Subject: Observation drone for search teams

Hello,

We supply search and inspection equipment to fire brigades and rescue services. They ask us for a small quadcopter drone with a gimbal camera, which one person can carry and which finds people by day and by night. Please design and build it for us, 200 a year.

Over its turning propellers it may measure 600 x 600 mm, and it may stand 160 mm high. Ready to fly, it may weigh 2.0 kg. It should fly for 35 minutes without payload, on 260 W in usual flight. Our chargers are made for 21.6 V lithium-ion batteries. Crews also hang equipment under the drone: up to 1.5 kg and 50 mm deep, on a plate with four M3 screws at 33 x 52 mm.

The camera must look straight down and 25 degrees above the horizon, and keep the picture level while the aircraft banks by 40 degrees. We need a wide view, a close view and a heat picture. Batteries and camera must change in the field without tools, with cold hands. A broken arm may take a hex key. A hard landing may cost a cheap spare part, but not the body. If a battery fails in flight, the aircraft must still land under power. It works in rain and at up to 40 °C.

We aim at 5,000 euros an aircraft, with 10,000 euros for all tooling together. We know you as a small workshop for light electromechanical equipment, where two fitters assemble by hand. They should not have to solder inside a finished body.

The designer's answer:

**What the rotors must lift**

1. I budget 1.8 kg ready to fly. With the payload that is 3.3 kg, or 32.4 N. I set full thrust at 4 x 13.6 = 54 N, 1.7 times the heaviest weight, so that the loaded aircraft can still climb and steer.
2. At full thrust the payload pulls with 1.5 x 54.4 / 3.3 = 25 N. Without payload, every part feels 54.4 / 1.8 = 30 m/s². These two cases size the belly and the mounts.

**Rotors and arms**

3. Propellers are 229 mm. Hover power falls as diameter grows, so 203 mm would cost about 13% more. At 254 mm the motors must also move out to clear the batteries, so the width reaches about 594 mm, and full thrust needs about 0.22 N·m, more than the motor gives. The rear motors stand as far out as the front ones, so that their propeller tips pass the packs at about 9 mm. With these motors 6 mm further in it would be about 4 mm, and a strike could open a cell.
4. Each motor drives directly. At 750 rpm/V it gives 0.0127 N·m/A, so 16 A gives 0.20 N·m. The loaded hover needs 0.20 x 8.1 / 13.6 = 0.12 N·m, the rated torque. Two 685 bearings carry the shaft, and an E-clip takes the thrust. Clockwise shafts have left-hand threads, so drag tightens every propeller.
5. The arm is a 13 mm square tube with a 1 mm wall, standing on its corner so that V-shaped seats centre it. A round tube could turn and tilt the motor. At the socket's mouth the stress is 13.6 x 104 x 8.8 / 1160 = 11 MPa. That is low enough for phenolic laminate, which takes some 80 MPa or more in bending, so the price aim rules out carbon.
6. Arms plug in; they do not fold. A hinge would add play, and a broken arm would still need its wires remade. Here two key screws and a set screw free the arm. The plug's flat is turned over on clockwise arms, so none fits a socket of the other hand.

**Where 130 Wh can go**

7. A raft of twelve 18650 cells under the belly, 20 mm thick, would leave 41 of the 61 mm above the ground, and the payload needs 50. One battery would also leave nothing to land on. So there are two packs of six cells in series, on sloping shoulders above the hull. Ideal diodes join them.
8. Twelve cells hold 12 x 3.6 x 3 = 130 Wh, which is 30 minutes at 260 W. A third string adds 288 g in cells alone and takes the mass to 2.09 kg. I keep to the mass limit, and the shorter flight stays open until you answer.
9. Each pack slides 12.5 mm under two dovetail lugs, which also mates its plug, and a thumb latch holds it. The socket floats in soft resin, so the lugs carry the pack and not the contacts.

**A camera ahead of the nose**

10. Under the belly, the ball would need 40.5 + 48 = 88.5 mm plus its 15 mm motor. That makes the aircraft over 180 mm high and takes the payload's place. So it hangs ahead of the nose.
11. Two axes are enough, because the aircraft turns to pan. A third motor would add 42 g and its frame.
12. The ball weighs about 0.1 kg. Even 10 mm off balance it asks 0.01 N·m of the tilt motor, and the 0.2 kg of ball and yoke ask 0.02 of the roll motor; at full thrust these grow to 0.03 and 0.06. Each gives 0.05 rated and 0.1 peak. The tilt axis has a second bearing, 10 x 15 x 4 mm, on the far side.
13. The mount is a three-lug bayonet with a lock ring that turns by 62 degrees. A plain screw ring could work loose; here a sprung latch drops into a notch. A pin allows only one position, so the ten contacts always meet their pads.

**Hull, heat, rain and hard landings**

14. The hull is a hollow nylon box with 1.6 mm walls. Open plates would be simpler, but would leave the boards in the rain. An upstand runs in a groove under the deck, and a gasket seals the belly.
15. The belly plate is 4 mm aluminium. It carries the payload's threads, closes the hull and takes the heat of the radio (5 W), video processor (3 W) and speed controller.
16. The legs are separate pieces on tenons. Their wall is thinned just below, so the leg should break before the chassis. The compasses sit in the rear legs, away from the battery currents.

**Making 200 a year**

- Nylon pieces: 17 shapes. Even at 3,000 euros a mould they would need 51,000, so all are sintered in PA12. Hollows stay open for the powder, and slender pieces lie so that the layers run along them.
- Motor bases, bells, coupling plate, lock ring and gimbal base: 6061, turned and then milled. Both bearing seats of a motor are cut in one chucking.
- Flux rings: free-cutting steel. Shafts: stainless 303. Idler axle: 6061. All three are turned.
- Arm tubes: sawn, notched and drilled.
- Belly plate: routed and tapped. Camera carrier: 5052 sheet, laser-cut and bent once.
- Gasket, nose seal and copper strips: laser-cut. Plug legs: bent wire. Latch spring: coiled.
- Power board, contact board and pack monitors: our own, in FR4.
- Bought: wound stators, magnets, bearings, propellers, cells, gimbal motors, cameras, lenses, radio, controllers, plugs and screws.

**Leads**

- Phase leads run inside the arm tubes to a three-pole plug at the root.
- The gimbal's leads pass through both hollow motors, so they twist but are not dragged.
- The arms' sockets are the ends of the speed controller's leads, and the packs' leads plug into the power board. All soldering is done on the bench.

**Assembly and service**

1. Build motors and arms; solder each plug outside its tube, then bond it in.
2. Build the packs, with monitor, tabs and plug soldered before they meet the cells.
3. Stack the boards on the belly plate.
4. Build the gimbal whole, drawing its leads through each motor in turn.
5. Set the inserts, push the arm sockets in from the bay, and screw on the belly plate.
6. Fit arms, keys and legs, then plug in and screw down the deck.
7. Fit latch, seal and coupling plate, then gimbal, packs and propellers.

In the field, packs and gimbal come off by hand. Arms and legs need hex keys, and for a rear leg the deck is lifted to unplug its leads.

**Check against the brief**

- Size: met, 543 x 502 x 140 mm of 600 x 600 x 160.
- Mass: not shown yet. I budget 1.8 kg against 2.0; all pieces and leads must still be summed.
- Payload: room and threads met, with 61 mm under the plate for 50 and four M3 threads at 33 x 52 mm. Lift to be tested: I count on 54 N against 32.4 N, and estimate 44 N with nearly empty packs.
- 35 minutes: missed, 30 minutes to empty, and less with a reserve. Do you accept that? If not, it takes 260 x 35 / 60 = 152 Wh, so cells of 3.6 Ah that still give 36 A, and more for a reserve. A third string would not surely mend it: it makes 194 Wh, but at 2.09 kg the aircraft draws 260 x (2.09/1.8)^1.5 = 325 W, which gives 36 minutes to empty before the string's case is weighed.
- 260 W in usual flight: to be tested.
- Chargers: met, 6 x 3.6 = 21.6 V.
- View: met with the aircraft level, 90 degrees down, 30 up (25 asked) and 45 of roll each way (40 asked), with one thermal and two daylight cameras. Nose down by over 5 degrees it misses 25 up, and nose up it misses straight down; for that the tilt stops must move apart, and the neck must leave the lowest lens more room.
- Changes without tools: met for packs and camera. Cold hands: to be tested.
- Arm change with a hex key: met, with two sizes, 2 mm for the key and 1.5 mm for the set screw.
- Landing on one pack: to be tested, and missed with payload once that pack is nearly empty. Held to 30 A, it should give about 33 N. That is ample for the 17.7 N without payload, but only 2% above the loaded weight, too little to steer. So the flight controller allows the cells' 36 A, or about 33 x (36/30)^(2/3) = 37 N, which is 14% above the loaded 32.4 N. It falls to 37 x (18/21.6)^(2/3) = 33 N as the pack empties to 18 V. So the flight controller must end loaded flights earlier. The charge to keep for a loaded landing must be tested, and so must the 30 A plugs at 36 A for its whole length, as larger ones do not fit between the pack's rails.
- Hard landing: to be tested. I expect a leg to break at about 170 N at the foot.
- Rain and 40 °C: to be tested. A landing on one pack sends 36 A through its monitor for minutes. One switch each way, of 1 mΩ cold and about 1.5 mΩ hot, would make 36 x 36 x 2 x 0.0015 = 3.9 W. So each monitor has four in parallel each way, which make 1 W together. Its copper and fuse warm up too, so a whole landing at 36 A must be tested at 40 °C.
- No soldering in the hull: met.
- Price and tooling: not costed; parts, tools and fitters' hours must be priced before release. Sintered nylon, laminate arms, the two-axis gimbal and bought electronics serve them.

Weak spots still open: at full thrust each pack plug carries 30.5 A for seconds, against a rating of 30 A, and in a loaded landing on one pack it carries 36 A. Unless its maker allows that for minutes, rails and lugs must be spaced for a larger plug. There is no pre-charge, so the power board's capacitors are plugged in directly; the board must gain a pre-charge circuit.

No aircraft goes to your crews until a loaded landing on one pack has succeeded.

design.py (build123d, millimetres) builds the pieces and their assembly, and ends with product, the parts list, where each made piece names the folder of its shop programs. Its other words: bodies: what moves as one, the first standing still; joins: how the copies of a body hold; joints: a tree, each at 0 in the pose drawn; after: joints that move first; holds_by: the pair that keeps a setting, or hand, or load; stops: copies that meet at the end of a range; springs: their two ends; cables: drawn only; order: each copy with the way it comes from, and how far; show: about six seconds of the product at work; limbs: a latch, tab or flap that bends as part of its piece; yearly: how many are made in a year; spec: the ratings, loads, sizes and flows of such a product; drives: what moves each axis; tools: tool points with their payload; balances: it walks, flies, swims or balances. Part 1 of 4:

FILE: design.py
import functools
import math

from build123d import *


CUT = Mode.SUBTRACT
UP, DOWN, AHEAD, ASTERN, LEFT, RIGHT = (0, 0, 1), (0, 0, -1), (0, -1, 0), (0, 1, 0), (1, 0, 0), (-1, 0, 0)
SIDES = (-1, 1)

# Fasteners. Every screw in metal or in an insert goes in with threadlocker, which also seals the belly plate's holes; it is not listed as a join
INSERT_D, INSERT_L, LONG_INSERT_L, INSERT_HOLE = 4, 4, 5, 6  # M3 heat-set inserts
M3_CLEAR, M2_CLEAR, M2_CLOSE, LEAD_IN = 3.4, 2.4, 2.2, 0.3
M2_COUNTERBORE = 4.4  # DIN 974-1
TAPPER_CLEAR, TAPPER_PILOT, TAPPER_HEAD = 2.5, 1.7, 4.6  # 2.2 mm thread-forming screw

# Airframe. Hull sizes are measured from the middle of the aircraft, at the height of the arms.
ARM_HEIGHT = 74
FRONT_MOTOR, FRONT_SWEEP = (157, -140), 37
REAR_MOTOR, REAR_SWEEP = (157, 133), 40  # far enough out for the propeller tips to clear the packs by 9
HULL_TOP, HULL_BOTTOM, HULL_HALF = 13, -12, 29
NOSE_Y, NOSE_HALF, TAIL_Y = -68, 34, 93
WAIST_R, TAIL_R = 14, 6
BAY_HALF, BAY_FRONT, BAY_REAR = 24.5, -48, 88.5
REBATE, REBATE_TOP = 3, -8.2
COLUMN_D, COLUMN_X, COLUMN_YS = 7.2, 24.2, (-22, 48, 84)
COLUMNS = [(side * COLUMN_X, y) for y in COLUMN_YS for side in SIDES]
ARCH_R, HOOD_R, HOOD_RIM, CHIN_R = 26, 29, 0.8, 22
NOSE_RIB_XS, NOSE_RIB_YS, NOSE_RIB_D = (27.8, 32), (-60.4, -63, -65.6), 1.8
HULL_WALL, NOSE_WALL, COAMING_W, COAMING_H, NOSE_WINDOW = 1.6, 3, 0.9, 1, (14.4, 6.4)

# Arms. X runs inward from the motor's axis; the tube stands on its corner.
TUBE, TUBE_WALL, TUBE_R = 13, 1, 1
TUBE_START, TUBE_LENGTH = 13.5, 135
TUBE_END = TUBE_START + TUBE_LENGTH
TUBE_CORNER = TUBE / math.sqrt(2)
TIP_SCREW_X, TIP_SCREW_L, TIP_HOLE, TIP_SINK = 27, 5, 2.2, 3.7
PHASE_Z = -1.3  # the leads in the tube
NOTCH_X, NOTCH_LENGTH, NOTCH_Z = 137, 4.2, 6
MOUTH_X, MOUTH_HALF, SOCKET_X, SOCKET_HALF = 104, 10.6, 122, 11
SOCKET_PLAY, UPPER_V_END, LOWER_V_START = 0.3, 117, 138
CLAMP_X, CLAMP_BOSS_Z, CLAMP_L = 110.5, -14.6, 6
PLUG_D, PLUG_L, PLUG_FLAT, PLUG_LIP = 10, 11.5, 4.4, 1.2  # MT30
PLUG_END = TUBE_END + PLUG_LIP + PLUG_L
KEEPER_X, KEEPER_Y, KEEPER_Z, KEEPER_L = PLUG_END + 1.15, 4, HULL_TOP - 1.9, 13  # the screw behind each socket
KEY_PLATE = 2.5
KEY_XS, KEY_HALF, KEY_PLAY, KEY_PAD_L, KEY_PAD_T, KEY_SQUEEZE = (135, 148.2), 3, 0.2, 8, 2, 0.4
KEY_SCREWS = [(146, side * 7) for side in SIDES]
SEAT_TOP, SEAT_PAD, SPIGOT_END, LIMITER_D = 7.5, 2, 33, 4.5
LIMITER_HOLE = 4.4  # the sleeves are knurled, and melted in flush with the seat's face
LEG_X, LEG_SCREW_Z, LEG_BOSS = 133, -19, 8
TENON, TENON_FLARE, TENON_ROOT, BREAK_ZS = (13, 10, 11), 1.5, 4.5, (-26.8, -24.4)
BLADE_HALF, COVER_T = 7, 1.5
COVER_XS, COVER_ZS = (119, 142), (-45, -24.5)
COVER_SCREWS = [(129, -29), (129, -38)]
ANTENNA_X, ANTENNA_FLOOR, COMPASS_X, COMPASS_Z = 137, 4, COVER_XS[0] + 1, -38.5
COAX_Y, COAX_Z, COAX_X, COAX_WAY = -7.5, -5.8, 142.3, 2.8

# Rotor motors. Z runs up from the underside of the base.
MOTOR_PCD = 19  # four M3, the usual base of a 27 mm outrunner
MOTOR_HOLES = [(sx * MOTOR_PCD / math.sqrt(8), sy * MOTOR_PCD / math.sqrt(8)) for sx in SIDES for sy in SIDES]
BASE_D, BASE_FLANGE, BASE_STEP_D, BASE_TUBE_D, BASE_TOP, BASE_BORE = 24, 5, 15, 13, 14, 9.6
WIRE_SLOT_W, WIRE_SLOT_X = 6, 10.8
BEARING_D, BEARING_SEAT, BEARING_W, SHAFT_D = 11, 10.985, 5, 5  # 685
STATOR_D, STATOR_Z, STATOR_H, SLOTS = 27, 7, 6, 12
POLES, MAGNET_T, MAGNET_ARC, MAGNET_SLOT, COMB_H = 14, 1, 20, 5.25, 2
BELL_D, RING_Z, BELL_Z, BELL_TOP = 32, 5.5, 14.5, 16.5
RING_BORE = 29.7  # its wall carries the magnets' flux at under 1.7 T
BELL_SPIGOT_D, BELL_SPIGOT_H, BELL_RECESS_D = RING_BORE - 0.06, 1, 27.8
HUB_D, HUB_TOP = 10, 19
WINDOWS, SPOKE, WINDOW_IN, WINDOW_OUT, WINDOW_R = 5, 3, 6.5, 13.3, 1.7
SHIM_T, CLIP_T, GROOVE_D = 0.5, 0.7, 4  # DIN 6799 4
SHAFT_FOOT, SHAFT_PRESS_D, COLLAR_D, PROP_Z, THREAD_Z, SHAFT_TOP = -2.5, 5.03, 6.5, 21.5, 23.1, 29
CLIP_GROOVE = (-SHIM_T - CLIP_T, 0.05 - SHIM_T)
RUN_OUT_D, RUN_OUT_Z, RELIEF_D, THREAD_LEAD = 4.8, 18.3, 3.8, 0.6

# Propellers, 9 x 4.5 inch. Rows at even steps from root to tip: leading edge, trailing edge, height of the leading edge, blade angle, thickness.
BLADE_ROOT, BLADE_TIP = 4.5, 114.5
BLADE_ROWS = [(5.4, -5, 9.4, 7, 3.6), (8.2, -11.2, 10, 17, 3.1), (10, -16.2, 10, 18.8, 2.5), (10.6, -17.8, 10, 18.3, 2.1), (10.4, -16.8, 10, 17.6, 1.9), (9.8, -15, 10, 16.2, 1.7),
              (9, -13, 10, 14.8, 1.5), (8, -11, 10, 13.4, 1.4), (6.8, -9.2, 10, 12, 1.3), (5.2, -7.4, 10, 10.6, 1.2), (2.4, -5.2, 9.9, 9.2, 1.1)]
BLADE_EDGE, CAMBER = 0.8, 0.04
PROP_BOSS_D, PROP_CAP_D, PROP_CAP_Z, PROP_STEP_Z, PROP_DISC_D, PROP_TOP = 9, 15, 7.2, 11.3, 11.5, 12
PROP_SKIRT_Z, PROP_HUB_TOP = 6.2, 10.4
PROP_ANGLES = (53, -78, 51, -49)
PROP_HANDS = (1, -1, -1, 1)  # 1 turns anticlockwise, seen from above

# Packs. X points out of the shoulder, Y runs aft from the front face, Z across the pack.
PACK_AT, PACK_TOE, PACK_DIP, PACK_LEAN = (31.2, -81, 43.5), 3.7, 2.2, 30
PACK_T, PACK_W, PACK_L, PACK_SEAM, PACK_BEVEL = 26, 40.5, 209.5, 118, 7
PACK_WALL, CELL_RIB_Z = 1.5, 12.5
GROOVES, GROOVE_PITCH, FRONT_GRIP, REAR_GRIP = 8, 2.6, (11, 61), (145, 191)
SHOULDER = -17.4  # the deck's flank
CELL_D, CELL_L, CELL_Z, CELL_Y, TAB_T, LINK_T = 18.4, 65, 9.45, 7.5, 0.3, 0.5  # 18650
CELL_BUTTON, INSULATOR, WRAP_T, WRAP_ANGLES = 1.2, (17.6, 10, 0.3), 0.2, (168, 300)
LINK_XS, LINK_W = (-6.5, 4), 8
CELLS_END = CELL_Y + 3 * CELL_L + 2 * LINK_T
CELL_SLACK, CELL_PAD, CELL_PAD_FITTED = 1.1, (10, 28, 5), 3.6  # room for three cells at their longest, 65.3
TAB_W, TAB_Z, TAB_LEG, TAB_REACH, MONITOR_X, MONITOR_YS = 6, 6.8, 11, 4, -9.7, (9, 108)
MONITOR_T, MONITOR_R, TAP_X, TAP_Z = 1.2, 1, -7.1, 1.2
FILLER_YS, FILLER_L, FILLER_W = (38, 24.5), 22, 4  # on the monitor's pours, each side of its switches and clear of its parts
TAB_X = MONITOR_X - MONITOR_T - TAB_T
RAIL_Z, RAIL_T, RAIL_START, RIB_Z = 8, 2.4, 46, 13
RAIL_LEAD, LUG_LEAD, LIP_LEAD = 1.4, 1, 0.8  # chamfers that find the lugs from 2.5 aside
LUG_YS, LUG_L, LIP_L, DOVETAIL = (61, 111), 9, 7, 2
XT_BODY, XT_NOSE, XT_PIN, XT_PIN_D, XT_CUP_D = (10.2, 5.2), (8.8, 3.9), 2.5, 2, 2.8  # Amass XT30U
XT_NOSE_L, XT_GRIP_L, XT_SOCKET_L, XT_CUP_L, XT_GAP = 6, 4, 10.7, 2.5, 0.2
XT_X, XT_Y, XT_FLOAT, POTTING_L, POTTING_HALF = -15.9, 95, 0.5, 4, 4.4  # the plug's shoulder, and the play round the socket
SOCKET_BACK = XT_Y + XT_GAP + XT_SOCKET_L
PLUG_LEG_Y, PLUG_LEG_R, PLUG_HOOD_Y, PLUG_SLOT_HALF = 85.5, 3, 82.5, 4.05
PACK_SLIDE = PLUG_HOOD_Y - LUG_YS[0] - LUG_L
LATCH_ROOT, LATCH_TIP, LATCH_W, LEAF_W, LATCH_T, LATCH_CRANK = 57, -13, 10, 13, 3.9, 3
LATCH_FLOOR, BARB_Y, BARB, LATCH_LIFT = SHOULDER - 1.7, 31.5, 1, 3.3  # the channel in the deck, and the lift in degrees

# Deck, receiver housing and service port
LEDGE_T, DECK_WALL, DECK_FRONT, DECK_TOP, DECK_SLOPE = 2.5, 1.6, -54, 49.5, 6.3
PYLON_HALF, PYLON_YS, PYLON_BORE_Y = 3, (16, 38), 29
TRAY_YS, TRAY_HALF, TRAY_BOTTOM, TRAY_TOP, LID_TOP = (-1, 40), 18, 53, 60.2, 66
HINGE_Y, HINGE_Z, HINGE_XS = -3, 56.5, (2, 10)
LID_SCREW_Z, RECEIVER_Y, RECEIVER_Z = 57.6, 17, 59
PORT_Z, PORT_W, PORT_H, PORT_DEPTH, PORT_BARB = 39, 8.4, 12.2, 4.5, 0.65
PRONG_X, PRONG_ZS, PRONG_T = 5.3, (-6, 2.3), 0.9  # the cover's prongs run in notches beside the port, where they have room to bend past the sockets
SERVICE_L, CARD, CARD_X, CARD_PROUD = 18, (0.8, 15, 11), -1.9, 2  # microSD
TRAY_DRAINS = [(side * 4.6, y) for side in SIDES for y in (5, 17, 33.5)]

# Belly plate and the boards on it
BELLY_TOP, BELLY_T, BELLY_R, BELLY_PLAY, GASKET_T = -9, 4, 5, 0.2, 1
FIN_GAP, FIN_PITCH, FIN_DEPTH, FIN_GAPS, FIN_YS, FLANGE_X, FLANGE_T = 4, 5.2, 2.5, 5, (-44, 84), 20.5, 2
DRAIN_D, DRAINS = 2.5, [(side * 22.6, y) for side in SIDES for y in (-42, 74)]
STACK_Y, STACK = -12, 30.5  # the 30.5 mm flight stack
STACK_HOLES = [(sx * STACK / 2, STACK_Y + sy * STACK / 2) for sx in SIDES for sy in SIDES]
PAYLOAD_HOLES = [(sx * 16.5, STACK_Y + sy * 26) for sx in SIDES for sy in SIDES]  # M3, under the centre of mass
PCB_T, LOW_SPACER, MID_SPACER = 1.6, 3, 6
DAMPER_D, DAMPER_FLANGE, DAMPER_WAIST, EYELET_D, EYELET_T = 7.6, 2, 5.5, 3.8, 0.4
ESC_Z = BELLY_TOP + LOW_SPACER
FC_Z = ESC_Z + PCB_T + MID_SPACER + DAMPER_FLANGE
PHASE_PADS, PHASE_PAD_Y = (5.5, 8.5, 11.5), 19
POWER_Y, POWER_SIZE, POWER_R, STANDOFF = 54, (40, 67), 3, 12
POWER_HOLES = [(sx * 16, sy * 29.5) for sx in SIDES for sy in SIDES]
POWER_Z = BELLY_TOP + STANDOFF
SUPPLY_X, SUPPLY_Y, DRIVE_PADS = 3.3, 6.5, [(9, -29.5), (3, -29.5)]  # plus, minus
SUPPLY_PINS = [[(side * SUPPLY_X, SUPPLY_Y + pole * XT_PIN) for pole in SIDES] for side in SIDES]
SUPPLY_HOLE, PLUG_LEG_HOLE, DRIVE_WIRE_HOLE = 1.8, 2.15, 3
POWER_PLUGS = {"flight": (-6, -30), "gimbal": (0, 29.6), "video": (16.4, 15.3), "radio": (16.4, -12.5)}
RADIO_Y, VIDEO_Y, MODULE_SIZE, MODULE_FOOT, MODULE_FOOT_D, MODULE_EAR, THERMAL_PAD = 41, 67, (38, 25, 8), 0.4, 4, 2.5, 0.5
MODULE_HOLES = [(-16, -9), (16, 9)]

# Gimbal coupling. Z runs ahead from the nose.
DAMPER_HOLES = [(sx * 9.2, sy * 9.2) for sx in SIDES for sy in SIDES]
WEB_Z, WEB_T, STOP_Z, LUG_Z, JOINT_Z = 2, 2, 6, 8, 10
NECK_D, RIM_BORE, LUG_D = 38, 34.6, 44
BAYONET, PLATE_LUG, RING_LUG, STOP_ANGLE, LOCK_TURN = 3, (-27, 33), 25, 25.3, 61.7  # degrees
RAMP_ANGLE, RAMP_SLOPE = 13, 10  # degrees along the lug, and of its rise: 0.8 in all
NOSE_SEAL_W, NOSE_SEAL_T = 2.5, 3
RING_D, RING_FRONT, RING_PLAY, RING_GROOVE_D = 48, 15.5, 0.4, 44.6
CLOCK_PIN_R, CLOCK_PIN_D, CLOCK_PIN_L, CLOCK_PIN_SEAT, CLOCK_SINK, PINS_SLOT, PINS_SCREW_X = 14.8, 2, 10, 2.03, 4.2, (14, 6), 10
BASE_SPIGOT_Z, FLANGE_FRONT, POCKET_D, POCKET_Z, ROLL_Z, TRUNK_D = 8.5, 12, 24.6, 15.5, 18.5, 14
ROLL_STOP_D, ROLL_STOP_Z, ROLL_STOP_ANGLE = 35, 15.8, 55
CONTACT_SIZE, CONTACT_R, CONTACT_T, CONTACT_SCREW_X, CONTACT_PITCH = (33.6, 11), 4, 1, 14.2, 2.54
HARNESS_SOCKET_X, HARNESS_X = 8.3, 3.7  # the two sockets, and the backs of their plugs
CATCH_ANGLE, CATCH_XS, CATCH_HALF, CATCH_TIP = 168, (22.6, 29.4), 4, 19
CATCH_YS, CATCH_TAIL, CATCH_TRAVEL, CATCH_PLAY, TOOTH_HALF, TOOTH_DEPTH = (-4, 6), -9, 3, 0.2, 3, 2.4
CATCH_X, CATCH_FLOOR = sum(CATCH_XS) / 2, CATCH_TAIL - CATCH_TRAVEL
CATCH_SCREW, SPRING_Y = (CATCH_X, 15.6, -5.5), -0.6
SPRING_D, SPRING_WIRE, SPRING_COILS, SPRING_FREE, SPRING_FITTED = 4, 0.5, 9, 13.5, 10.5  # 4 N at rest, 8.5 N pressed

# Gimbal. Sizes are measured from the centre of the ball, which looks toward -Y.
BALL_Y, BALL_R, BALL_WALL, BALL_GAP, TILT_DOWN = -149, 40.5, 1.5, 0.8, 8
GIMBAL_MOTOR_D, GIMBAL_MOTOR_L, STATOR_PCD, ROTOR_PCD, HOLLOW_D = 35, 15, 30, 20, 7
NECK_R, NECK_WALL, NECK_REAR, BULKHEAD_T = 23, 2, 65, 3
BULKHEAD_Y = NOSE_Y - BALL_Y - ROLL_Z - GIMBAL_MOTOR_L
PAD_HALF, PAD_T, PAD_SCREWS = 10, 3, [(41, side * 6.5) for side in SIDES]
CHEEK_X, CHEEK_FACE_R, CREASE_X, CREASE_R, CHEEK_RIM_X, CHEEK_ANGLE = -45, 18.8, -31, 14, -15.8, 64
TILT_MOTOR_X, CHEEK_SCREW_X, LID_X, SEAM_X, FLAT_X = -39, -42, -14.5, -6.3, 37
LID_SCREWS, LID_SCREW_X = [(-29.2, 4), (15, 25.4), (15, -25.4)], -8.8
LID_BOSS_D, LID_SPIGOT_D, LID_SLOT_W, LID_SLOT_L, LID_HOLE, LID_COUNTERBORE = 7.2, 4.4, 4.6, 5.4, 2.7, 5
TILT_STOP_R, TILT_STOP_D, TILT_STOP_ANGLE, TILT_RANGE, ROLL_RANGE = 24, 5, 120, (-30, 90), 45
IDLER_D, IDLER_BORE, IDLER_W, IDLER_BOSS_X, AXLE_COLLAR_D, AXLE_SPIGOT_D = 15, 10, 4, 47, 11.4, 7  # 6700
IDLER_SEAT = IDLER_D + 0.04
LENS_X, THERMAL_Z, DAY_ZS = 4.5, 24.6, (-12.9, -28.1)
HOUSING_FRONT, HOUSING_WALL, HOUSING_R = -40.5, 9, 4
HOUSING_ROWS = [(HOUSING_FRONT, 10.6, 35.9, 21.4, 5.1, 15.3), (-39.4, 11.6, 36.9, 20, 5.9, 12.5),
                (-33, 12.6, 38.2, 14, 8, 0), (-2, 13, 38.2, 14, 8, 0)]  # y, half width, top, waist, half width and height of the chin
THERMAL_TIP, DAY_TIPS = -48, (-41, -37)
DAY_SEAT, GLAND_L, GLAND_DEPTH, FOCUS_GAP = -22, 1.4, 0.8, 0.4  # the 1 mm O-rings seal radially, so that focusing leaves their squeeze alone
CARRIER_Y, CARRIER_T, CARRIER_BEND_X, CARRIER_HALF, CARRIER_REAR = -10, 2, 14.5, 16, 12
CARRIER_XS, CARRIER_ZS, LEAD_SLOT = (-5.5, 14.5), (-33, 31), (3, 6)
CARRIER_SCREWS = [(7, side * 12.5) for side in SIDES]
THERMAL_SCREW, DAY_SCREW, CONTROLLER_ZS, CONTROLLER_GAP, CONTROLLER_T = 6.5, 4.6, (-3.5, 11.5), 3, 1
CAMERA_SCREWS = [(LENS_X + side * reach, z) for z, reach in ((THERMAL_Z, THERMAL_SCREW), *((z, DAY_SCREW) for z in DAY_ZS)) for side in SIDES]


def polar(r, degrees):
    return r * math.cos(math.radians(degrees)), r * math.sin(math.radians(degrees))


def circle_of(pcd, first=0):
    """Four places on a pitch circle."""
    return [polar(pcd / 2, first + 90 * k) for k in range(4)]


def at(point, way=UP):
    """A place whose Z points the given way."""
    return Plane(point, z_dir=way).location


def spot(frame, point):
    return tuple((frame * Pos(*point)).position)


def heading(frame, way):
    return tuple(Vector(spot(frame, way)) - frame.position)


def arm_frame(side, motor, sweep):
    x, y = side * motor[0], motor[1]
    return Pos(x, y) * Rot(0, 0, math.degrees(math.atan2(-math.copysign(math.sin(math.radians(sweep)), y), -side * math.cos(math.radians(sweep)))))


def pack_frame(side):
    return Pos(side * PACK_AT[0], *PACK_AT[1:]) * Rot(0, 0, side * PACK_TOE) * Rot(-PACK_DIP, 0, 0) * Rot(0, -PACK_LEAN if side > 0 else 180 + PACK_LEAN, 0)


HULL = Pos(0, 0, ARM_HEIGHT)
ARM_FRAMES = [arm_frame(side, *row) for row in ((FRONT_MOTOR, FRONT_SWEEP), (REAR_MOTOR, REAR_SWEEP)) for side in SIDES]
PACK_FRAMES = [pack_frame(side) for side in SIDES]
NOSE_FRAME = Pos(0, NOSE_Y, 0) * Rot(90, 0, 0)
ARMS, PACKS, NOSE = [HULL * f for f in ARM_FRAMES], [HULL * f for f in PACK_FRAMES], HULL * NOSE_FRAME
MOTORS = [arm * Pos(0, 0, SEAT_TOP) for arm in ARMS]
ROTORS = [Pos(motor.position) * Rot(0, 0, angle) for motor, angle in zip(MOTORS, PROP_ANGLES)]
CATCH_FRAME = NOSE_FRAME * Rot(0, 0, CATCH_ANGLE)
CATCH = HULL * CATCH_FRAME
YOKE = HULL * Pos(0, BALL_Y, 0)
BALL = YOKE * Rot(TILT_DOWN, 0, 0)
ROLL_MOTOR = NOSE * Pos(0, 0, ROLL_Z + GIMBAL_MOTOR_L) * Rot(180, 0, 45)
ALONG_X = Plane.YZ.location
ACROSS = Plane((0, 0, 0), x_dir=(1, 0, 0), z_dir=AHEAD)  # sketches in x and z
TOP_DOWN, SIDE_ON = Plane.XY, Plane.YZ


# Features that many pieces share. Each works on the part that is being built, or returns a sketch for it.

def block(xs, ys, zs, mode=Mode.ADD):
    with Locations((sum(xs) / 2, sum(ys) / 2, sum(zs) / 2)):
        Box(abs(xs[1] - xs[0]), abs(ys[1] - ys[0]), abs(zs[1] - zs[0]), mode=mode)


def rod(d, start, end, mode=Mode.ADD):
    way = Vector(end) - Vector(start)
    with Locations(at(start, way)):
        Cylinder(d / 2, way.length, align=(Align.CENTER, Align.CENTER, Align.MIN), mode=mode)


def outline(points, r=0):
    with BuildSketch() as sketch:
        Polygon(*points, align=None)
        if r:
            fillet(sketch.vertices(), r)
    return sketch.sketch


def rounded(xs, ys, r):
    with BuildSketch() as sketch:
        with Locations((sum(xs) / 2, sum(ys) / 2)):
            RectangleRounded(abs(xs[1] - xs[0]), abs(ys[1] - ys[0]), r)
    return sketch.sketch


def prism(plane, sketch, start, end, mode=Mode.ADD):
    extrude(plane.offset(start) * sketch, amount=end - start, dir=plane.z_dir, mode=mode)


def turned(profile, mode=Mode.ADD):
    """Revolves a profile of (radius, z) about Z."""
    revolve(Plane.XZ * outline(profile), Axis.Z, mode=mode)


def sector(inner, outer, first, last):
    with BuildSketch() as sketch:
        with BuildLine():
            for r in (inner, outer):
                CenterArc((0, 0), r, first, last - first)
            for angle in (first, last):
                Line(polar(inner, angle), polar(outer, angle))
        make_face()
    return sketch.sketch


def diamond(side, r, lift=0):
    """A square on its corner."""
    with BuildSketch() as sketch:
        with Locations((0, lift)):
            RectangleRounded(side, side, r, rotation=45)
    return sketch.sketch


def octagon(half, low, high, flat, side_low, side_high):
    return outline([(flat, low), (half, side_low), (half, side_high), (flat, high), (-flat, high), (-half, side_high), (-half, side_low), (-flat, low)])


def insert_hole(place):
    with Locations(place):
        rod(INSERT_D, (0, 0, 0), (0, 0, -INSERT_HOLE), CUT)


def globe(r, mode=Mode.ADD):
    Sphere(r, rotation=(0, 90, 0), mode=mode)


# Hull

KEY_INSERTS = [arm * Pos(x, y, HULL_TOP) for arm in ARM_FRAMES for x, y in KEY_SCREWS]
LEG_INSERTS = [arm * at((LEG_X, -TENON[1] / 2, LEG_SCREW_Z), AHEAD) for arm in ARM_FRAMES]
CLAMP_INSERTS = [arm * at((CLAMP_X, 0, CLAMP_BOSS_Z), DOWN) for arm in ARM_FRAMES]
KEEPERS = [arm * Pos(KEEPER_X, -SIDES[k % 2] * KEEPER_Y, KEEPER_Z) for k, arm in enumerate(ARM_FRAMES)]
PLUG_TURNS = [Rot(90 - 90 * hand, 0, 0) for hand in PROP_HANDS]  # the key flat lies on top in the clockwise arms, so that no arm fits a socket of the other hand
DECK_INSERTS = [Pos(x, y, HULL_TOP) for x, y in COLUMNS]
BELLY_INSERTS = [at((x, y, BELLY_TOP), DOWN) for x, y in COLUMNS]  # they stand proud, and stop the plate where its gasket is squeezed by a fifth
NOSE_INSERTS = [NOSE_FRAME * Pos(x, y) for x, y in DAMPER_HOLES]
CATCH_INSERT = CATCH_FRAME * at(CATCH_SCREW, ASTERN)
INSERTS = KEY_INSERTS + LEG_INSERTS + DECK_INSERTS + NOSE_INSERTS + CLAMP_INSERTS + [CATCH_INSERT]


def chassis_plan():
    def flank(arm, y):
        a, b = spot(arm, (SOCKET_X, y, 0)), spot(arm, (SOCKET_X + 1, y, 0))
        return a[:2], (HULL_HALF, a[1] + (HULL_HALF - a[0]) * (b[1] - a[1]) / (b[0] - a[0]))

    front, rear = ARM_FRAMES[1], ARM_FRAMES[3]
    waist_front, waist_rear, haunch = flank(front, -SOCKET_HALF), flank(rear, SOCKET_HALF), flank(rear, -SOCKET_HALF)
    half = [(NOSE_HALF, NOSE_Y), flank(front, SOCKET_HALF)[0], *waist_front, *waist_rear[::-1], *haunch, (HULL_HALF, TAIL_Y)]
    with BuildSketch() as plan:
        Polygon(*half, *[(-x, y) for x, y in half[::-1]], align=None)
        on_side = lambda v: abs(abs(v.X) - HULL_HALF) < 0.01
        fillet([v for v in plan.vertices() if on_side(v) and v.Y < TAIL_Y - 1] + [v for v in plan.vertices() if abs(abs(v.X) - NOSE_HALF) < 0.01], WAIST_R)
        fillet([v for v in plan.vertices() if on_side(v) and v.Y > TAIL_Y - 1], TAIL_R)
    return plan.sketch


def bay_plan():
    with BuildSketch() as plan:
        add(rounded((-BAY_HALF, BAY_HALF), (BAY_FRONT, BAY_REAR), BELLY_R - REBATE))
        for x, y in COLUMNS:
            reach = BAY_REAR + 5 if y == COLUMN_YS[-1] else y + COLUMN_D / 2
            add(rounded((x - math.copysign(COLUMN_D / 2, x), 1.5 * x), (y - COLUMN_D / 2, reach), 3), mode=CUT)
    return plan.sketch


def coaming_plan(play=0):
    """The upstand round the bay that keeps out water which creeps under the deck; with play, its groove"""
    with BuildSketch() as plan:
        for amount, mode in ((COAMING_W + play, Mode.ADD), (-play, CUT)):
            with BuildSketch(mode=mode):
                add(bay_plan())
                if amount:
                    offset(amount=amount)
    return plan.sketch


def nose_window(margin=0):
    return rounded(*[(-size / 2 - margin, size / 2 + margin) for size in NOSE_WINDOW], 1.5 + margin)


def belly_plan(play=BELLY_PLAY):
    rim = REBATE - play
    return rounded((-BAY_HALF - rim, BAY_HALF + rim), (BAY_FRONT - rim, BAY_REAR + rim), BELLY_R - play)


def tenon(play=0):
    """The chassis's tenon for a leg, flared at its root; with play, the leg's mortise, which bears on the side of the screw."""
    length, width, depth = TENON
    rows = [(HULL_BOTTOM + 0.2, TENON_FLARE), (HULL_BOTTOM, TENON_FLARE), (HULL_BOTTOM - TENON_ROOT, 0), (HULL_BOTTOM - depth + 0.6, 0), (HULL_BOTTOM - depth - 2.5 * play, -0.6)]
    with BuildPart() as solid:
        loft([TOP_DOWN.offset(z) * rounded((LEG_X - length / 2 - more - play, LEG_X + length / 2 + more + play), (-width / 2 - more, width / 2 + more + play), 2 + more) for z, more in rows], ruled=True)
    return solid.part


def socket_facet():
    mouth = TUBE / 2 + 1.7
    with BuildPart() as facet:
        prism(ACROSS, outline([(MOUTH_X, mouth), (SOCKET_X - 8, mouth + 4), (SOCKET_X, mouth + 9), (MOUTH_X, mouth + 9)]), -TUBE, TUBE)
    return facet.part


def socket_nose():
    """Where a tube enters: from its diamond to the chassis's box, with the tenon for a leg."""
    with BuildPart() as nose:
        prism(SIDE_ON, octagon(SOCKET_HALF, HULL_BOTTOM, HULL_TOP, SOCKET_HALF - 1, HULL_BOTTOM + 1, HULL_TOP - 1), MOUTH_X, SOCKET_X)
        for k in range(4):  # facets that run out from the tube's faces
            with Locations(Rot(45 + 90 * k, 0, 0)):
                add(socket_facet(), mode=CUT)
        for side in SIDES:
            prism(ACROSS, outline([(MOUTH_X, side * MOUTH_HALF), (SOCKET_X - 3, side * (HULL_TOP + 0.4)), (MOUTH_X, side * 2 * HULL_TOP)]), -HULL_TOP, HULL_TOP, CUT)
            with BuildPart():
                prism(SIDE_ON, outline([(side * 9.5, -3.4), (side * 13, 0), (side * 9.5, 3.4)]), MOUTH_X + 2, SOCKET_X + 17)
                prism(TOP_DOWN, outline([(MOUTH_X + 2, side * 9), (MOUTH_X + 3, side * 10.6), (MOUTH_X + 8, side * 12.7), (SOCKET_X + 17, side * 10.8), (SOCKET_X + 17, side * 9)]), -4, 4, Mode.INTERSECT)
        add(tenon())
        rod(COLUMN_D, (CLAMP_X, 0, CLAMP_BOSS_Z), (CLAMP_X, 0, 0))
        for x in (SOCKET_X + 1.5, SOCKET_X + 4.5, SOCKET_X + 7.5):  # thumb ribs
            block((x - 0.7, x + 0.7), (-8, 8), (HULL_TOP - 1, HULL_TOP + 0.9))
    return nose.part


def plug_outline(play=0):
    """An arm's socket, across: round, with a flat underneath."""
    with BuildSketch() as section:
        Circle(PLUG_D / 2 + play)
        with Locations((0, -PLUG_FLAT - play - 1)):
            Rectangle(PLUG_D, 2, mode=CUT)
    return section.sketch


def socket_bore(k):
    """The tube lies as thrust loads it: a set screw presses it into the upper V at the mouth, and the key's pad into the lower V at its end."""
    with BuildPart() as bore:
        lift = SOCKET_PLAY / math.sqrt(2) - 0.02
        prism(SIDE_ON, diamond(TUBE + SOCKET_PLAY, TUBE_R, -lift), MOUTH_X - 1, UPPER_V_END)
        loft([SIDE_ON.offset(x) * diamond(TUBE + play, TUBE_R, z) for x, play, z in ((UPPER_V_END, 2 * SOCKET_PLAY, 0), (LOWER_V_START - 2, 2 * SOCKET_PLAY, 0),
                                                                                   (LOWER_V_START, SOCKET_PLAY, lift), (TUBE_END, SOCKET_PLAY, lift))], ruled=True)
        loft([SIDE_ON.offset(MOUTH_X + x) * diamond(TUBE + SOCKET_PLAY + lead, TUBE_R, -lift) for x, lead in ((-0.1, 0.7), (0.9, -0.05))])
        rod(8, (TUBE_END - 1, 0, 0), (PLUG_END, 0, 0))
        prism(Plane(PLUG_TURNS[k] * ALONG_X), plug_outline(0.1), TUBE_END + PLUG_LIP, PLUG_END + 6)
        block((KEY_XS[0] - KEY_PLAY, KEY_XS[1] + KEY_PLAY), (-KEY_HALF - KEY_PLAY, KEY_HALF + KEY_PLAY), (0, HULL_TOP + 1))
        if k > 1:  # for the leads of antenna and compass
            rod(COAX_WAY, (COAX_X, COAX_Y, COAX_Z), (PLUG_END + 6, COAX_Y, COAX_Z))
            block((COAX_X - 1.5, COAX_X + 4), (COAX_Y - 1.4, COAX_Y + 2), (HULL_BOTTOM - 0.5, COAX_Z + 1.2))
    return bore.part


def socket_sleeve():
    """What stays solid in an arm's root: round the tube and its plug, under the key and over the leg"""
    with BuildPart() as sleeve:
        prism(SIDE_ON, diamond(TUBE + 2 * SOCKET_PLAY + 2 * HULL_WALL, 2), SOCKET_X, TUBE_END + HULL_WALL)
        rod(PLUG_D + 2 * HULL_WALL, (TUBE_END, 0, 0), (KEEPER_X + 2.5, 0, 0))
        block((SOCKET_X, TUBE_END + HULL_WALL), (-KEY_HALF - 2, KEY_HALF + 2), (0, HULL_TOP))
        block((LEG_X - TENON[0] / 2 - 2.5, LEG_X + TENON[0] / 2 + 2.5), (-SOCKET_HALF, SOCKET_HALF), (HULL_BOTTOM, -4))
        for x, y in KEY_SCREWS:
            rod(COLUMN_D - 0.4, (x, y, 2), (x, y, HULL_TOP))
    return sleeve.part


def chassis_room():
    """The hollow inside the chassis's walls, open to the bay so that the powder falls out"""
    with BuildSketch() as plan:
        add(chassis_plan())
        offset(amount=-HULL_WALL, kind=Kind.INTERSECTION)
    with BuildPart() as room:
        prism(TOP_DOWN, plan.sketch, HULL_BOTTOM + HULL_WALL, HULL_TOP - HULL_WALL)
        split(bisect_by=Plane((0, NOSE_Y + NOSE_WALL, 0), z_dir=ASTERN))
        prism(TOP_DOWN, belly_plan(-HULL_WALL), HULL_BOTTOM, REBATE_TOP + 2, CUT)
        with Locations(*ARM_FRAMES):
            add(socket_sleeve(), mode=CUT)
        with Locations(*KEEPERS):
            rod(TAPPER_HEAD + 2.4, (0, 0, -KEEPER_Z + 2), (0, 0, HULL_TOP - KEEPER_Z), CUT)
        for x, y in COLUMNS:
            prism(TOP_DOWN, rounded((x - math.copysign(COLUMN_D / 2, x), x + math.copysign(8, x)), (y - COLUMN_D / 2, y + COLUMN_D / 2), 3), HULL_BOTTOM, HULL_TOP, CUT)
        with Locations(*NOSE_INSERTS):
            rod(COLUMN_D + 0.8, (0, 0, 0), (0, 0, -INSERT_HOLE - HULL_WALL), CUT)
        with Locations(CATCH_FRAME):
            block((CATCH_XS[0] - 2, CATCH_XS[1] + 2), (CATCH_YS[0] - 4, CATCH_SCREW[1] + 4), (CATCH_FLOOR - 2, 0), CUT)
    return room.part


@functools.cache
def make_chassis():
    with BuildPart() as chassis:
        prism(TOP_DOWN, chassis_plan(), HULL_BOTTOM, HULL_TOP)
        ends = [Vector(spot(arm, (SOCKET_X, 0, 0))) for arm in ARM_FRAMES]
        rims = chassis.edges().group_by(Axis.Z)[0] + chassis.edges().group_by(Axis.Z)[-1]
        chamfer([e for e in rims if all(math.hypot(e.center().X - p.X, e.center().Y - p.Y) > 1 for p in ends)], 1)
        with Locations(*ARM_FRAMES):
            add(socket_nose())
        prism(ACROSS, sector(-HULL_BOTTOM - 1, CHIN_R, 190, 350), -NOSE_Y - 8, -NOSE_Y)
        for side in SIDES:
            for y in NOSE_RIB_YS:
                rod(NOSE_RIB_D, *[(side * x, y, HULL_TOP) for x in NOSE_RIB_XS])
        prism(TOP_DOWN, bay_plan(), HULL_BOTTOM, HULL_TOP, CUT)
        prism(TOP_DOWN, coaming_plan(), HULL_TOP, HULL_TOP + COAMING_H)
        prism(TOP_DOWN, belly_plan(0), HULL_BOTTOM, REBATE_TOP, CUT)
        add(chassis_room(), mode=CUT)
        prism(ACROSS, nose_window(), -NOSE_Y - 9, -NOSE_Y, CUT)
        for k, arm in enumerate(ARM_FRAMES):
            with Locations(arm):
                add(socket_bore(k), mode=CUT)
        with Locations(*KEEPERS):
            rod(TAPPER_PILOT, (0, 0, 0), (0, 0, -KEEPER_L - 0.6), CUT)
            rod(TAPPER_HEAD, (0, 0, 0), (0, 0, HULL_TOP - KEEPER_Z), CUT)
        for place in INSERTS + [Pos(0, 0, REBATE_TOP - BELLY_TOP) * place for place in BELLY_INSERTS]:
            insert_hole(place)
        with Locations(*CLAMP_INSERTS):
            rod(M3_CLEAR, (0, 0, 0), (0, 0, CLAMP_BOSS_Z), CUT)
        with Locations(CATCH_FRAME):
            block((CATCH_XS[0] - CATCH_PLAY, CATCH_XS[1] + CATCH_PLAY), (CATCH_YS[0] - CATCH_PLAY, CATCH_YS[1] + CATCH_PLAY), (CATCH_FLOOR, 1), CUT)
        with Locations(CATCH_INSERT):
            rod(M3_CLEAR, (0, 0, 0), (0, 0, CATCH_YS[1] - CATCH_SCREW[1]), CUT)
            rod(6.2, (0, 0, 0), (0, 0, 5), CUT)
    return chassis.part


def roof(wall):
    """The A-shaped roof whose flanks carry the packs; with a wall, the room inside it."""
    with BuildPart() as solid:
        block((wall - BAY_HALF, BAY_HALF - wall), (DECK_FRONT + wall, TAIL_Y - 2 - wall), (HULL_TOP + 0.5 - wall, DECK_TOP + 1))
        for pack in PACK_FRAMES:
            split(bisect_by=Plane(spot(pack, (SHOULDER - wall, 0, 0)), z_dir=heading(pack, RIGHT)))
        split(bisect_by=Plane((0, DECK_FRONT, DECK_TOP - wall), z_dir=heading(Rot(-DECK_SLOPE, 0, 0), DOWN)))
    return solid.part


def cover_plan(half, inset, corner=3.5):
    front, rear = TRAY_YS[0] + inset, TRAY_YS[1] - inset
    return octagon(half, front, rear, half - corner, front + corner, rear - corner)


def dovetail():
    """A lug across the pack, as (x, z)."""
    top, root, crown = RAIL_Z - 0.2, RAIL_Z - 0.2 - DOVETAIL, -PACK_T / 2 - 0.4
    half = [(SHOULDER - 0.5, root), (SHOULDER + 1, root), (SHOULDER + 1 + DOVETAIL, top), (crown, top - LUG_LEAD)]
    return outline(half + [(x, -z) for x, z in half[::-1]])


def shoulder_lugs():
    """The front lug stops the pack both ways: its latch's root at home, its plug's hood when it is drawn forward. The rear lug roofs the socket's leads."""
    with BuildPart() as lugs:
        for y in LUG_YS:
            prism(ACROSS, dovetail(), -y - LUG_L, -y)
        root, end = RAIL_Z - 0.2 - DOVETAIL, LUG_YS[1] + LUG_L + DECK_WALL
        block((SHOULDER - 0.5, -PACK_T / 2 - 0.4), (SOCKET_BACK + XT_FLOAT, end), (-root, root))
        block((SHOULDER - 3, SHOULDER - 0.5), (LUG_YS[0] + LUG_L - 2, end), (-root - 1.4, root + 1.4))
        block((LATCH_FLOOR - DECK_WALL, SHOULDER - 0.5), (BARB_Y - 2, LUG_YS[0] + 2), (-LEAF_W / 2 - 2, LEAF_W / 2 + 2))
        block((LATCH_FLOOR - BARB - DECK_WALL, LATCH_FLOOR), (BARB_Y - 2, BARB_Y + 6), (-LATCH_W / 2 - 2, LATCH_W / 2 + 2))
    return lugs.part


XT_FLOOR, POTTING_TOP = XT_X - XT_BODY[1] / 2 - XT_FLOAT, -PACK_T / 2 - 1.4


@functools.cache
def make_deck():
    with BuildPart() as deck:
        prism(TOP_DOWN, rounded((1 - HULL_HALF, HULL_HALF - 1), (DECK_FRONT, TAIL_Y - 1), TAIL_R - 2), HULL_TOP, HULL_TOP + LEDGE_T)
        add(roof(0))
        with BuildSketch() as hood:
            Circle(HOOD_R)
            split(bisect_by=Plane.ZX.offset(HULL_TOP))
        prism(ACROSS, hood.sketch, -DECK_FRONT - 1, -NOSE_Y - 1)
        with BuildSketch() as rim:
            Circle(HOOD_R + HOOD_RIM)
            split(bisect_by=Plane.ZX.offset(HULL_TOP))
        prism(ACROSS, rim.sketch, -NOSE_Y - 5, -NOSE_Y - 1)
        chamfer(deck.edges().group_by(Axis.Y)[0].filter_by(GeomType.CIRCLE), 1.6)
        prism(TOP_DOWN, rounded((-PYLON_HALF, PYLON_HALF), PYLON_YS, 2.5), 36, TRAY_BOTTOM + 1)
        loft([TOP_DOWN.offset(TRAY_BOTTOM) * cover_plan(7, 1.5, 2), TOP_DOWN.offset(TRAY_TOP) * cover_plan(TRAY_HALF, 0)])
        prism(SIDE_ON, outline([(HINGE_Y - 2.3, HINGE_Z - 2.3), (1, HINGE_Z - 2.3), (1, TRAY_TOP), (HINGE_Y, TRAY_TOP), (HINGE_Y - 2.3, HINGE_Z + 1)], 0.8), 0.2 - HINGE_XS[0], HINGE_XS[0] - 0.2)
        add(roof(DECK_WALL), mode=CUT)
        rod(2 * ARCH_R, (0, NOSE_Y, 0), (0, NOSE_Y + 2, 0), CUT)
        rod(2 * ARCH_R + 1, (0, NOSE_Y + 2 + DECK_WALL, 0), (0, DECK_FRONT + DECK_WALL + 0.3, 0), CUT)
        loft([TOP_DOWN.offset(TRAY_BOTTOM + 1.8) * cover_plan(6.6, 3, 1.5), TOP_DOWN.offset(TRAY_TOP) * cover_plan(TRAY_HALF - 3.2, 1.6, 2.5)], mode=CUT)
        for y in (RECEIVER_Y - 9, RECEIVER_Y + 9):  # shelves for the receiver
            block((-7, 7), (y - 1, y + 1), (TRAY_BOTTOM + 1, RECEIVER_Z))
        rod(5.4, (0, PYLON_BORE_Y, TRAY_BOTTOM), (0, PYLON_BORE_Y, RECEIVER_Z - 1))  # a standpipe: what gets under the lid leaves by the drains
        rod(3.2, (0, PYLON_BORE_Y, 34), (0, PYLON_BORE_Y, TRAY_TOP), CUT)
        for x, y in TRAY_DRAINS:
            rod(1.6, (x, y, TRAY_BOTTOM), (x, y, TRAY_BOTTOM + 2), CUT)
        rod(2.4, (-3, HINGE_Y, HINGE_Z), (3, HINGE_Y, HINGE_Z), CUT)
        block((-2.6, 2.6), (TRAY_YS[1] - 2.8, TRAY_YS[1]), (TRAY_BOTTOM + 1.5, TRAY_TOP))
        rod(TAPPER_CLEAR, (0, TRAY_YS[1] - 3, LID_SCREW_Z), (0, TRAY_YS[1] + 1, LID_SCREW_Z), CUT)
        with Locations(*PACK_FRAMES):
            add(shoulder_lugs())
            half = XT_BODY[0] / 2 + XT_FLOAT
            block((XT_FLOOR, SHOULDER + 0.5), (LUG_YS[0] + LUG_L, SOCKET_BACK + XT_FLOAT), (-half, half), CUT)
            block((XT_FLOOR, POTTING_TOP), (SOCKET_BACK, LUG_YS[1] + LUG_L), (-POTTING_HALF, POTTING_HALF), CUT)
            block((SHOULDER - 4, SHOULDER), (SOCKET_BACK + POTTING_L + 1, LUG_YS[1] + LUG_L), (-POTTING_HALF, POTTING_HALF), CUT)
            block((LATCH_FLOOR, SHOULDER + 1), (BARB_Y - 6, LUG_YS[0]), (-LEAF_W / 2 - 0.4, LEAF_W / 2 + 0.4), CUT)
            block((LATCH_FLOOR - BARB - 0.4, SHOULDER), (BARB_Y - 0.3, BARB_Y + 4.4), (-LATCH_W / 2 - 0.4, LATCH_W / 2 + 0.4), CUT)
        block((-PRONG_X - 1, PRONG_X + 1), (DECK_FRONT + 1, DECK_FRONT + PORT_DEPTH), (PORT_Z - PORT_H / 2 - 1.6, PORT_Z + PORT_H / 2 + 1.6))
        block((-3, 2), (DECK_FRONT + 1, DECK_FRONT + SERVICE_L + 1.5), (PORT_Z - PORT_H / 2 - 2, PORT_Z + PORT_H / 2 + 1.4))  # guides and stop for the service board
        block((-PORT_W / 2, PORT_W / 2), (DECK_FRONT - 1, DECK_FRONT + SERVICE_L), (PORT_Z - PORT_H / 2, PORT_Z + PORT_H / 2), CUT)
        block((-PRONG_X, PRONG_X), (DECK_FRONT - 1, DECK_FRONT + PORT_DEPTH), (PORT_Z + PRONG_ZS[0] - 0.2, PORT_Z + PRONG_ZS[1] + 0.2), CUT)
        block((-PORT_W / 2, PORT_W / 2), (DECK_FRONT + SERVICE_L, DECK_FRONT + SERVICE_L + 2), (PORT_Z - PORT_H / 2 + 2, PORT_Z + PORT_H / 2 - 2), CUT)
        for x, y in COLUMNS:
            if y == COLUMN_YS[0]:  # the ledge is narrow here: a pad walls the coaming's groove
                reach = COLUMN_D / 2 + 1.2
                prism(TOP_DOWN, rounded((x - math.copysign(reach, x), x + math.copysign(COLUMN_D / 2, x)), (y - reach, y + reach), 4), HULL_TOP, HULL_TOP + LEDGE_T)
            rod(M3_CLEAR, (x, y, HULL_TOP), (x, y, HULL_TOP + LEDGE_T), CUT)
            rod(6, (x, y, HULL_TOP + LEDGE_T), (x, y, HULL_TOP + 8), CUT)
        prism(TOP_DOWN, coaming_plan(0.2), HULL_TOP, HULL_TOP + COAMING_H + 0.15, CUT)
    return deck.part

def make_receiver_lid():
    with BuildPart() as lid:
        loft([TOP_DOWN.offset(z) * cover_plan(TRAY_HALF + 0.4 - inset, inset * 0.6 - 0.4) for z, inset in ((TRAY_TOP, 0), (LID_TOP - 1.2, 2), (LID_TOP, 3.6))], ruled=True)
        lug = outline([(HINGE_Y - 2.4, HINGE_Z - 2.3), (HINGE_Y + 0.4, HINGE_Z - 2.3), (TRAY_YS[0] - 0.2, HINGE_Z - 0.9), (TRAY_YS[0] - 0.2, TRAY_TOP + 0.2), (2, TRAY_TOP + 0.2), (2, LID_TOP - 0.3), (-2, LID_TOP - 1.2), (HINGE_Y - 2.4, TRAY_TOP)])
        for side in SIDES:
            prism(SIDE_ON, lug, side * HINGE_XS[0], side * HINGE_XS[1])
        prism(TOP_DOWN, cover_plan(TRAY_HALF - 4, 2.4, 2.5), TRAY_TOP, LID_TOP - 1.3, CUT)
        block((-2.8, 2.8), (TRAY_YS[1] - 8, TRAY_YS[1] - 2.8), (LID_SCREW_Z - 2.5, LID_TOP - 1))
        rod(TAPPER_PILOT, (0, TRAY_YS[1] - 8, LID_SCREW_Z), (0, TRAY_YS[1], LID_SCREW_Z), CUT)
        rod(2.15, (-HINGE_XS[1], HINGE_Y, HINGE_Z), (HINGE_XS[1], HINGE_Y, HINGE_Z), CUT)
    return lid.part


def make_port_cover():
    """Built about the middle of the port, on the deck's front face. Its prongs are ramped both ways: it is pushed on, and pulled off with about 12 N."""
    with BuildPart() as cover:
        loft([TOP_DOWN.offset(z) * rounded((-half, half), (-depth, 0), 0.6) for z, half, depth in ((-7.8, 8.4, 4.4), (6.5, 6, 3.6), (9.5, 5.2, 1.5))], ruled=True)
        block((-PORT_W / 2 - 0.6, PORT_W / 2 + 0.6), (-2.6, 0), (-PORT_H / 2, PORT_H / 2), CUT)
        block((-PRONG_X - 0.5, PRONG_X + 0.5), (-2.6, 0), (PRONG_ZS[0] - 0.5, PRONG_ZS[1] + 0.5), CUT)
        outer, crest = PRONG_X - 0.05, PORT_DEPTH + PORT_BARB
        inner = outer - PRONG_T
        prong = [(inner, -2.7), (outer, -2.7), (outer, PORT_DEPTH), (outer + PORT_BARB, crest), (outer + PORT_BARB, crest + 0.3), (outer - 0.1, crest + 1.8), (inner, crest + 1.8)]
        for side in SIDES:
            prism(TOP_DOWN, outline([(side * x, y) for x, y in prong]), *PRONG_ZS)
    return cover.part


BELLY_M3 = STACK_HOLES + PAYLOAD_HOLES + [(x, POWER_Y + y) for x, y in POWER_HOLES]
BELLY_M2 = [(x, centre + y) for centre in (RADIO_Y, VIDEO_Y) for x, y in MODULE_HOLES]
FIN_XS = [(k - (FIN_GAPS - 1) / 2) * FIN_PITCH for k in range(FIN_GAPS)]


def make_belly_plate():
    """The heat spreader, with four holes for a payload and a drain in each corner; its top face is z = 0"""
    with BuildPart() as plate:
        prism(TOP_DOWN, belly_plan(), -BELLY_T, 0)
        for side in SIDES:
            block((side * FLANGE_X, side * HULL_HALF), (NOSE_Y, TAIL_Y), (-BELLY_T, -FLANGE_T), CUT)
        with BuildSketch(TOP_DOWN.offset(-BELLY_T)):
            with Locations(*[(x, sum(FIN_YS) / 2) for x in FIN_XS]):
                SlotCenterToCenter(FIN_YS[1] - FIN_YS[0], FIN_GAP, rotation=90)
        extrude(amount=FIN_DEPTH, mode=CUT)
        for places, d in ((COLUMNS, M3_CLEAR), (DRAINS, DRAIN_D), (BELLY_M3, 3), (BELLY_M2, 2)):
            with Locations(*places):
                Hole(d / 2)
    return plate.part


def make_belly_gasket():
    with BuildPart() as gasket:
        with BuildSketch():
            add(belly_plan())
            add(bay_plan(), mode=CUT)
            with Locations(*COLUMNS):
                Circle(INSERT_D / 2 + 0.1, mode=CUT)
        extrude(amount=GASKET_T)
    return gasket.part


def make_nose_seal():
    """Closed-cell foam round the nose's window, squeezed by a third between nose and coupling plate"""
    with BuildPart() as seal:
        with BuildSketch():
            add(nose_window(NOSE_SEAL_W))
            add(nose_window(), mode=CUT)
        extrude(amount=NOSE_SEAL_T)
    return seal.part


# Legs and arms, built in the arm's frame

def leg_head(break_line):
    """The mortise for the chassis's tenon, and the boss of the cross screw. Under them the wall is thinned from inside: 170 N at the foot breaks the leg there, before the tenon."""
    prism(TOP_DOWN, break_line, *BREAK_ZS, CUT)
    rod(7.6, (LEG_X, 0, LEG_SCREW_Z), (LEG_X, -LEG_BOSS, LEG_SCREW_Z))
    rod(6.2, (LEG_X, -LEG_BOSS, LEG_SCREW_Z), (LEG_X, -LEG_BOSS - 4, LEG_SCREW_Z), CUT)
    rod(M3_CLEAR, (LEG_X, 0, LEG_SCREW_Z), (LEG_X, -LEG_BOSS, LEG_SCREW_Z), CUT)
    add(tenon(0.15), mode=CUT)


def make_front_leg():
    rows = [(HULL_BOTTOM, 12.5, 9.8), (-15, 10.5, 8.4), (-20, 8.6, 7.4), (-28, 7.8, 7), (-69, 6.4, 5.8), (-72.5, 5.2, 4.6), (-ARM_HEIGHT, 3.4, 3)]
    with BuildPart() as leg:
        loft([TOP_DOWN.offset(z) * rounded((LEG_X - a, LEG_X + a), (-b, b), 0.6 * b) for z, a, b in rows], ruled=True)
        loft([TOP_DOWN.offset(z) * rounded((LEG_X - a, LEG_X + a), (-b, b), 0.6 * b) for z, a, b in ((-22, 5, 3.6), (-68, 4, 3.4))], mode=CUT)
        leg_head(rounded((LEG_X - 6.9, LEG_X + 6.9), (-6, 6), 3.3))
    return leg.part


def make_rear_leg():
    """A blade that holds a link antenna and a compass"""
    rows = [(HULL_BOTTOM, 115, 145, 10), (-16, 114, 145, 9.4), (-19, 113, 147, BLADE_HALF), (-46, 113, 147, BLADE_HALF), (-69, 103, 116, 5), (-ARM_HEIGHT, 101, 109, 3.4)]
    hollow = [(-43, 120, 126, 3.6), (-45.2, 117, 127, 4.4), (-46.6, 115, 142.5, 5), (-68, 105.5, 115, 3.3)]
    lead_way = [(HULL_BOTTOM, (138, 143.5), (-7.4, -3)), (BREAK_ZS[1], (138, 142.8), (-3.7, -0.4))]  # a groove in the mortise's wall, which the tenon closes
    with BuildPart() as leg:
        loft([TOP_DOWN.offset(z) * rounded((a, b), (-half, half), 0.6 * half) for z, a, b, half in rows], ruled=True)
        loft([TOP_DOWN.offset(z) * rounded((a, b), (-half, half), 0.6 * half) for z, a, b, half in hollow], ruled=True, mode=CUT)
        leg_head(rounded((114.2, 145.8), (1.2 - BLADE_HALF, BLADE_HALF - 1.2), 3))
        prism(ACROSS, rounded((COVER_XS[0] - 0.2, COVER_XS[1] + 0.2), (COVER_ZS[0] - 0.2, COVER_ZS[1] + 0.2), 2), BLADE_HALF - COVER_T, BLADE_HALF + 1, CUT)
        for xs in ((COVER_XS[0] + 1, COVER_SCREWS[0][0] - 3), (COVER_SCREWS[0][0] + 3, COVER_XS[1] - 0.8)):
            prism(ACROSS, rounded(xs, (COVER_ZS[0] + 0.8, COVER_ZS[1] - 0.8), 1), -ANTENNA_FLOOR, BLADE_HALF, CUT)
        for x, z in COVER_SCREWS:
            rod(TAPPER_PILOT, (x, -BLADE_HALF, z), (x, 2, z), CUT)
        loft([TOP_DOWN.offset(z) * rounded(xs, ys, 1.5) for z, xs, ys in lead_way], ruled=True, mode=CUT)
        rod(2, (108, 0, -67), (104.5, 0, -ARM_HEIGHT - 1), CUT)  # drain
    return leg.part


def make_antenna_cover():
    with BuildPart() as cover:
        prism(ACROSS, rounded(COVER_XS, COVER_ZS, 1.8), BLADE_HALF - COVER_T, BLADE_HALF)
        for x, z in COVER_SCREWS:
            rod(TAPPER_CLEAR, (x, 0, z), (x, -BLADE_HALF, z), CUT)
    return cover.part


def make_arm_tube():
    with BuildPart() as tube:
        with BuildSketch(SIDE_ON.offset(TUBE_START)):
            RectangleRounded(TUBE, TUBE, TUBE_R)
            Rectangle(TUBE - 2 * TUBE_WALL, TUBE - 2 * TUBE_WALL, mode=CUT)
        extrude(amount=TUBE_LENGTH)
        with Locations(Rot(-45, 0, 0)):  # across the top corner
            block((NOTCH_X - NOTCH_LENGTH / 2, NOTCH_X + NOTCH_LENGTH / 2), (-TUBE, TUBE), (NOTCH_Z, TUBE), CUT)
        with Locations((TIP_SCREW_X, 0, TUBE / 2)):
            CounterSinkHole(TIP_HOLE / 2, TIP_SINK / 2, 2 * TUBE_WALL, 90)
    return tube.part


def chevron(inner, outer, half):
    """A band over the tube's top corner, between two distances from its faces."""
    low, high = (TUBE_CORNER + gap * math.sqrt(2) for gap in (inner, outer))
    return outline([(-half, low - half), (0, low), (half, low - half), (half, high - half), (0, high), (-half, high - half)])


def make_arm_key():
    """It is screwed down on the hull. Its peg stands in the tube's notch, its pad presses the tube, and it is lifted out by its tail."""
    with BuildPart() as key:
        top, root = HULL_TOP + KEY_PLATE, KEY_SCREWS[0][0]
        block(KEY_XS, (-KEY_HALF, KEY_HALF), (NOTCH_Z + 0.5, HULL_TOP))
        prism(SIDE_ON, chevron(-3, KEY_PAD_T - KEY_SQUEEZE, KEY_HALF + 1), 2 * NOTCH_X - KEY_XS[0], KEY_XS[1], CUT)
        prism(TOP_DOWN, outline([(NOTCH_X - 6, -6), (root - 4, -10), (root + 4.5, -10), (root + 4.5, 10), (root - 4, 10), (NOTCH_X - 6, 6)], 2), HULL_TOP, top)
        prism(ACROSS, outline([(root + 4.5, top - 1), (root + 3, top + 3.6), (NOTCH_X - 9, top + 4.6), (NOTCH_X - 9.5, top + 2.8), (NOTCH_X - 2, top + 1.8), (NOTCH_X - 1, top - 1)]), -3.8, 3.8)
        prism(TOP_DOWN, outline([(NOTCH_X - 10, -3.5), (NOTCH_X - 3, -6.5), (root - 4, -6.5), (root - 4, 6.5), (NOTCH_X - 3, 6.5), (NOTCH_X - 10, 3.5)], 1.5), top + 2.4, top + 4.8)
        with Locations(*[(x, y, top) for x, y in KEY_SCREWS]):
            Hole(M3_CLEAR / 2, KEY_PLATE)
    return key.part


def make_key_pad():
    """Flat rubber, stuck into the key's V and squeezed by a fifth."""
    with BuildPart() as pad:
        prism(SIDE_ON, chevron(-KEY_SQUEEZE, KEY_PAD_T - KEY_SQUEEZE, KEY_HALF), KEY_XS[1] - KEY_PAD_L, KEY_XS[1])
    return pad.part


def make_motor_seat():
    collar = BASE_D / 2 + 0.2
    rows = [(SEAT_TOP, -11.5, collar, 11.5, 6), (SEAT_TOP - 2.4, -11.5, collar, 11.5, 6), (-1.5, -2.5, 13, 8, 4), (-8.4, 8.5, 13, 1.2, 0.8)]
    with BuildPart() as seat:
        loft([TOP_DOWN.offset(z) * rounded((a, b), (-half, half), r) for z, a, b, half, r in rows], ruled=True)
        prism(SIDE_ON, diamond(TUBE, TUBE_R), collar, TUBE_START)
        prism(SIDE_ON, diamond(TUBE - 2 * TUBE_WALL - 0.2, 0.8), TUBE_START, SPIGOT_END)
        chamfer(seat.edges().group_by(Axis.X)[-1], 0.6)
        rod(BEARING_D - 0.6, (0, 0, SEAT_TOP + SHAFT_FOOT - 0.6), (0, 0, SEAT_TOP), CUT)
        block((7.8, collar), (-WIRE_SLOT_W / 2, WIRE_SLOT_W / 2), (PHASE_Z - 1.5, SEAT_TOP), CUT)
        prism(SIDE_ON, rounded((-3.2, 3.2), (PHASE_Z - 1.5, 3), 1), 11, 17, CUT)
        prism(SIDE_ON, rounded((-3.2, 3.2), (PHASE_Z - 1.5, PHASE_Z + 1.3), 1), 16, SPIGOT_END, CUT)
        for x, y in MOTOR_HOLES:
            rod(LIMITER_HOLE, (x, y, SEAT_TOP), (x, y, 0), CUT)  # the screws clamp through brass sleeves, not through the warm nylon
            rod(6, (x, y, SEAT_TOP - SEAT_PAD), (x, y, -10), CUT)
        with Locations(Rot(45, 0, 0) * Pos(TIP_SCREW_X, 0, TUBE / 2)):
            Hole(0.8, TIP_SCREW_L + 0.6)
    return seat.part
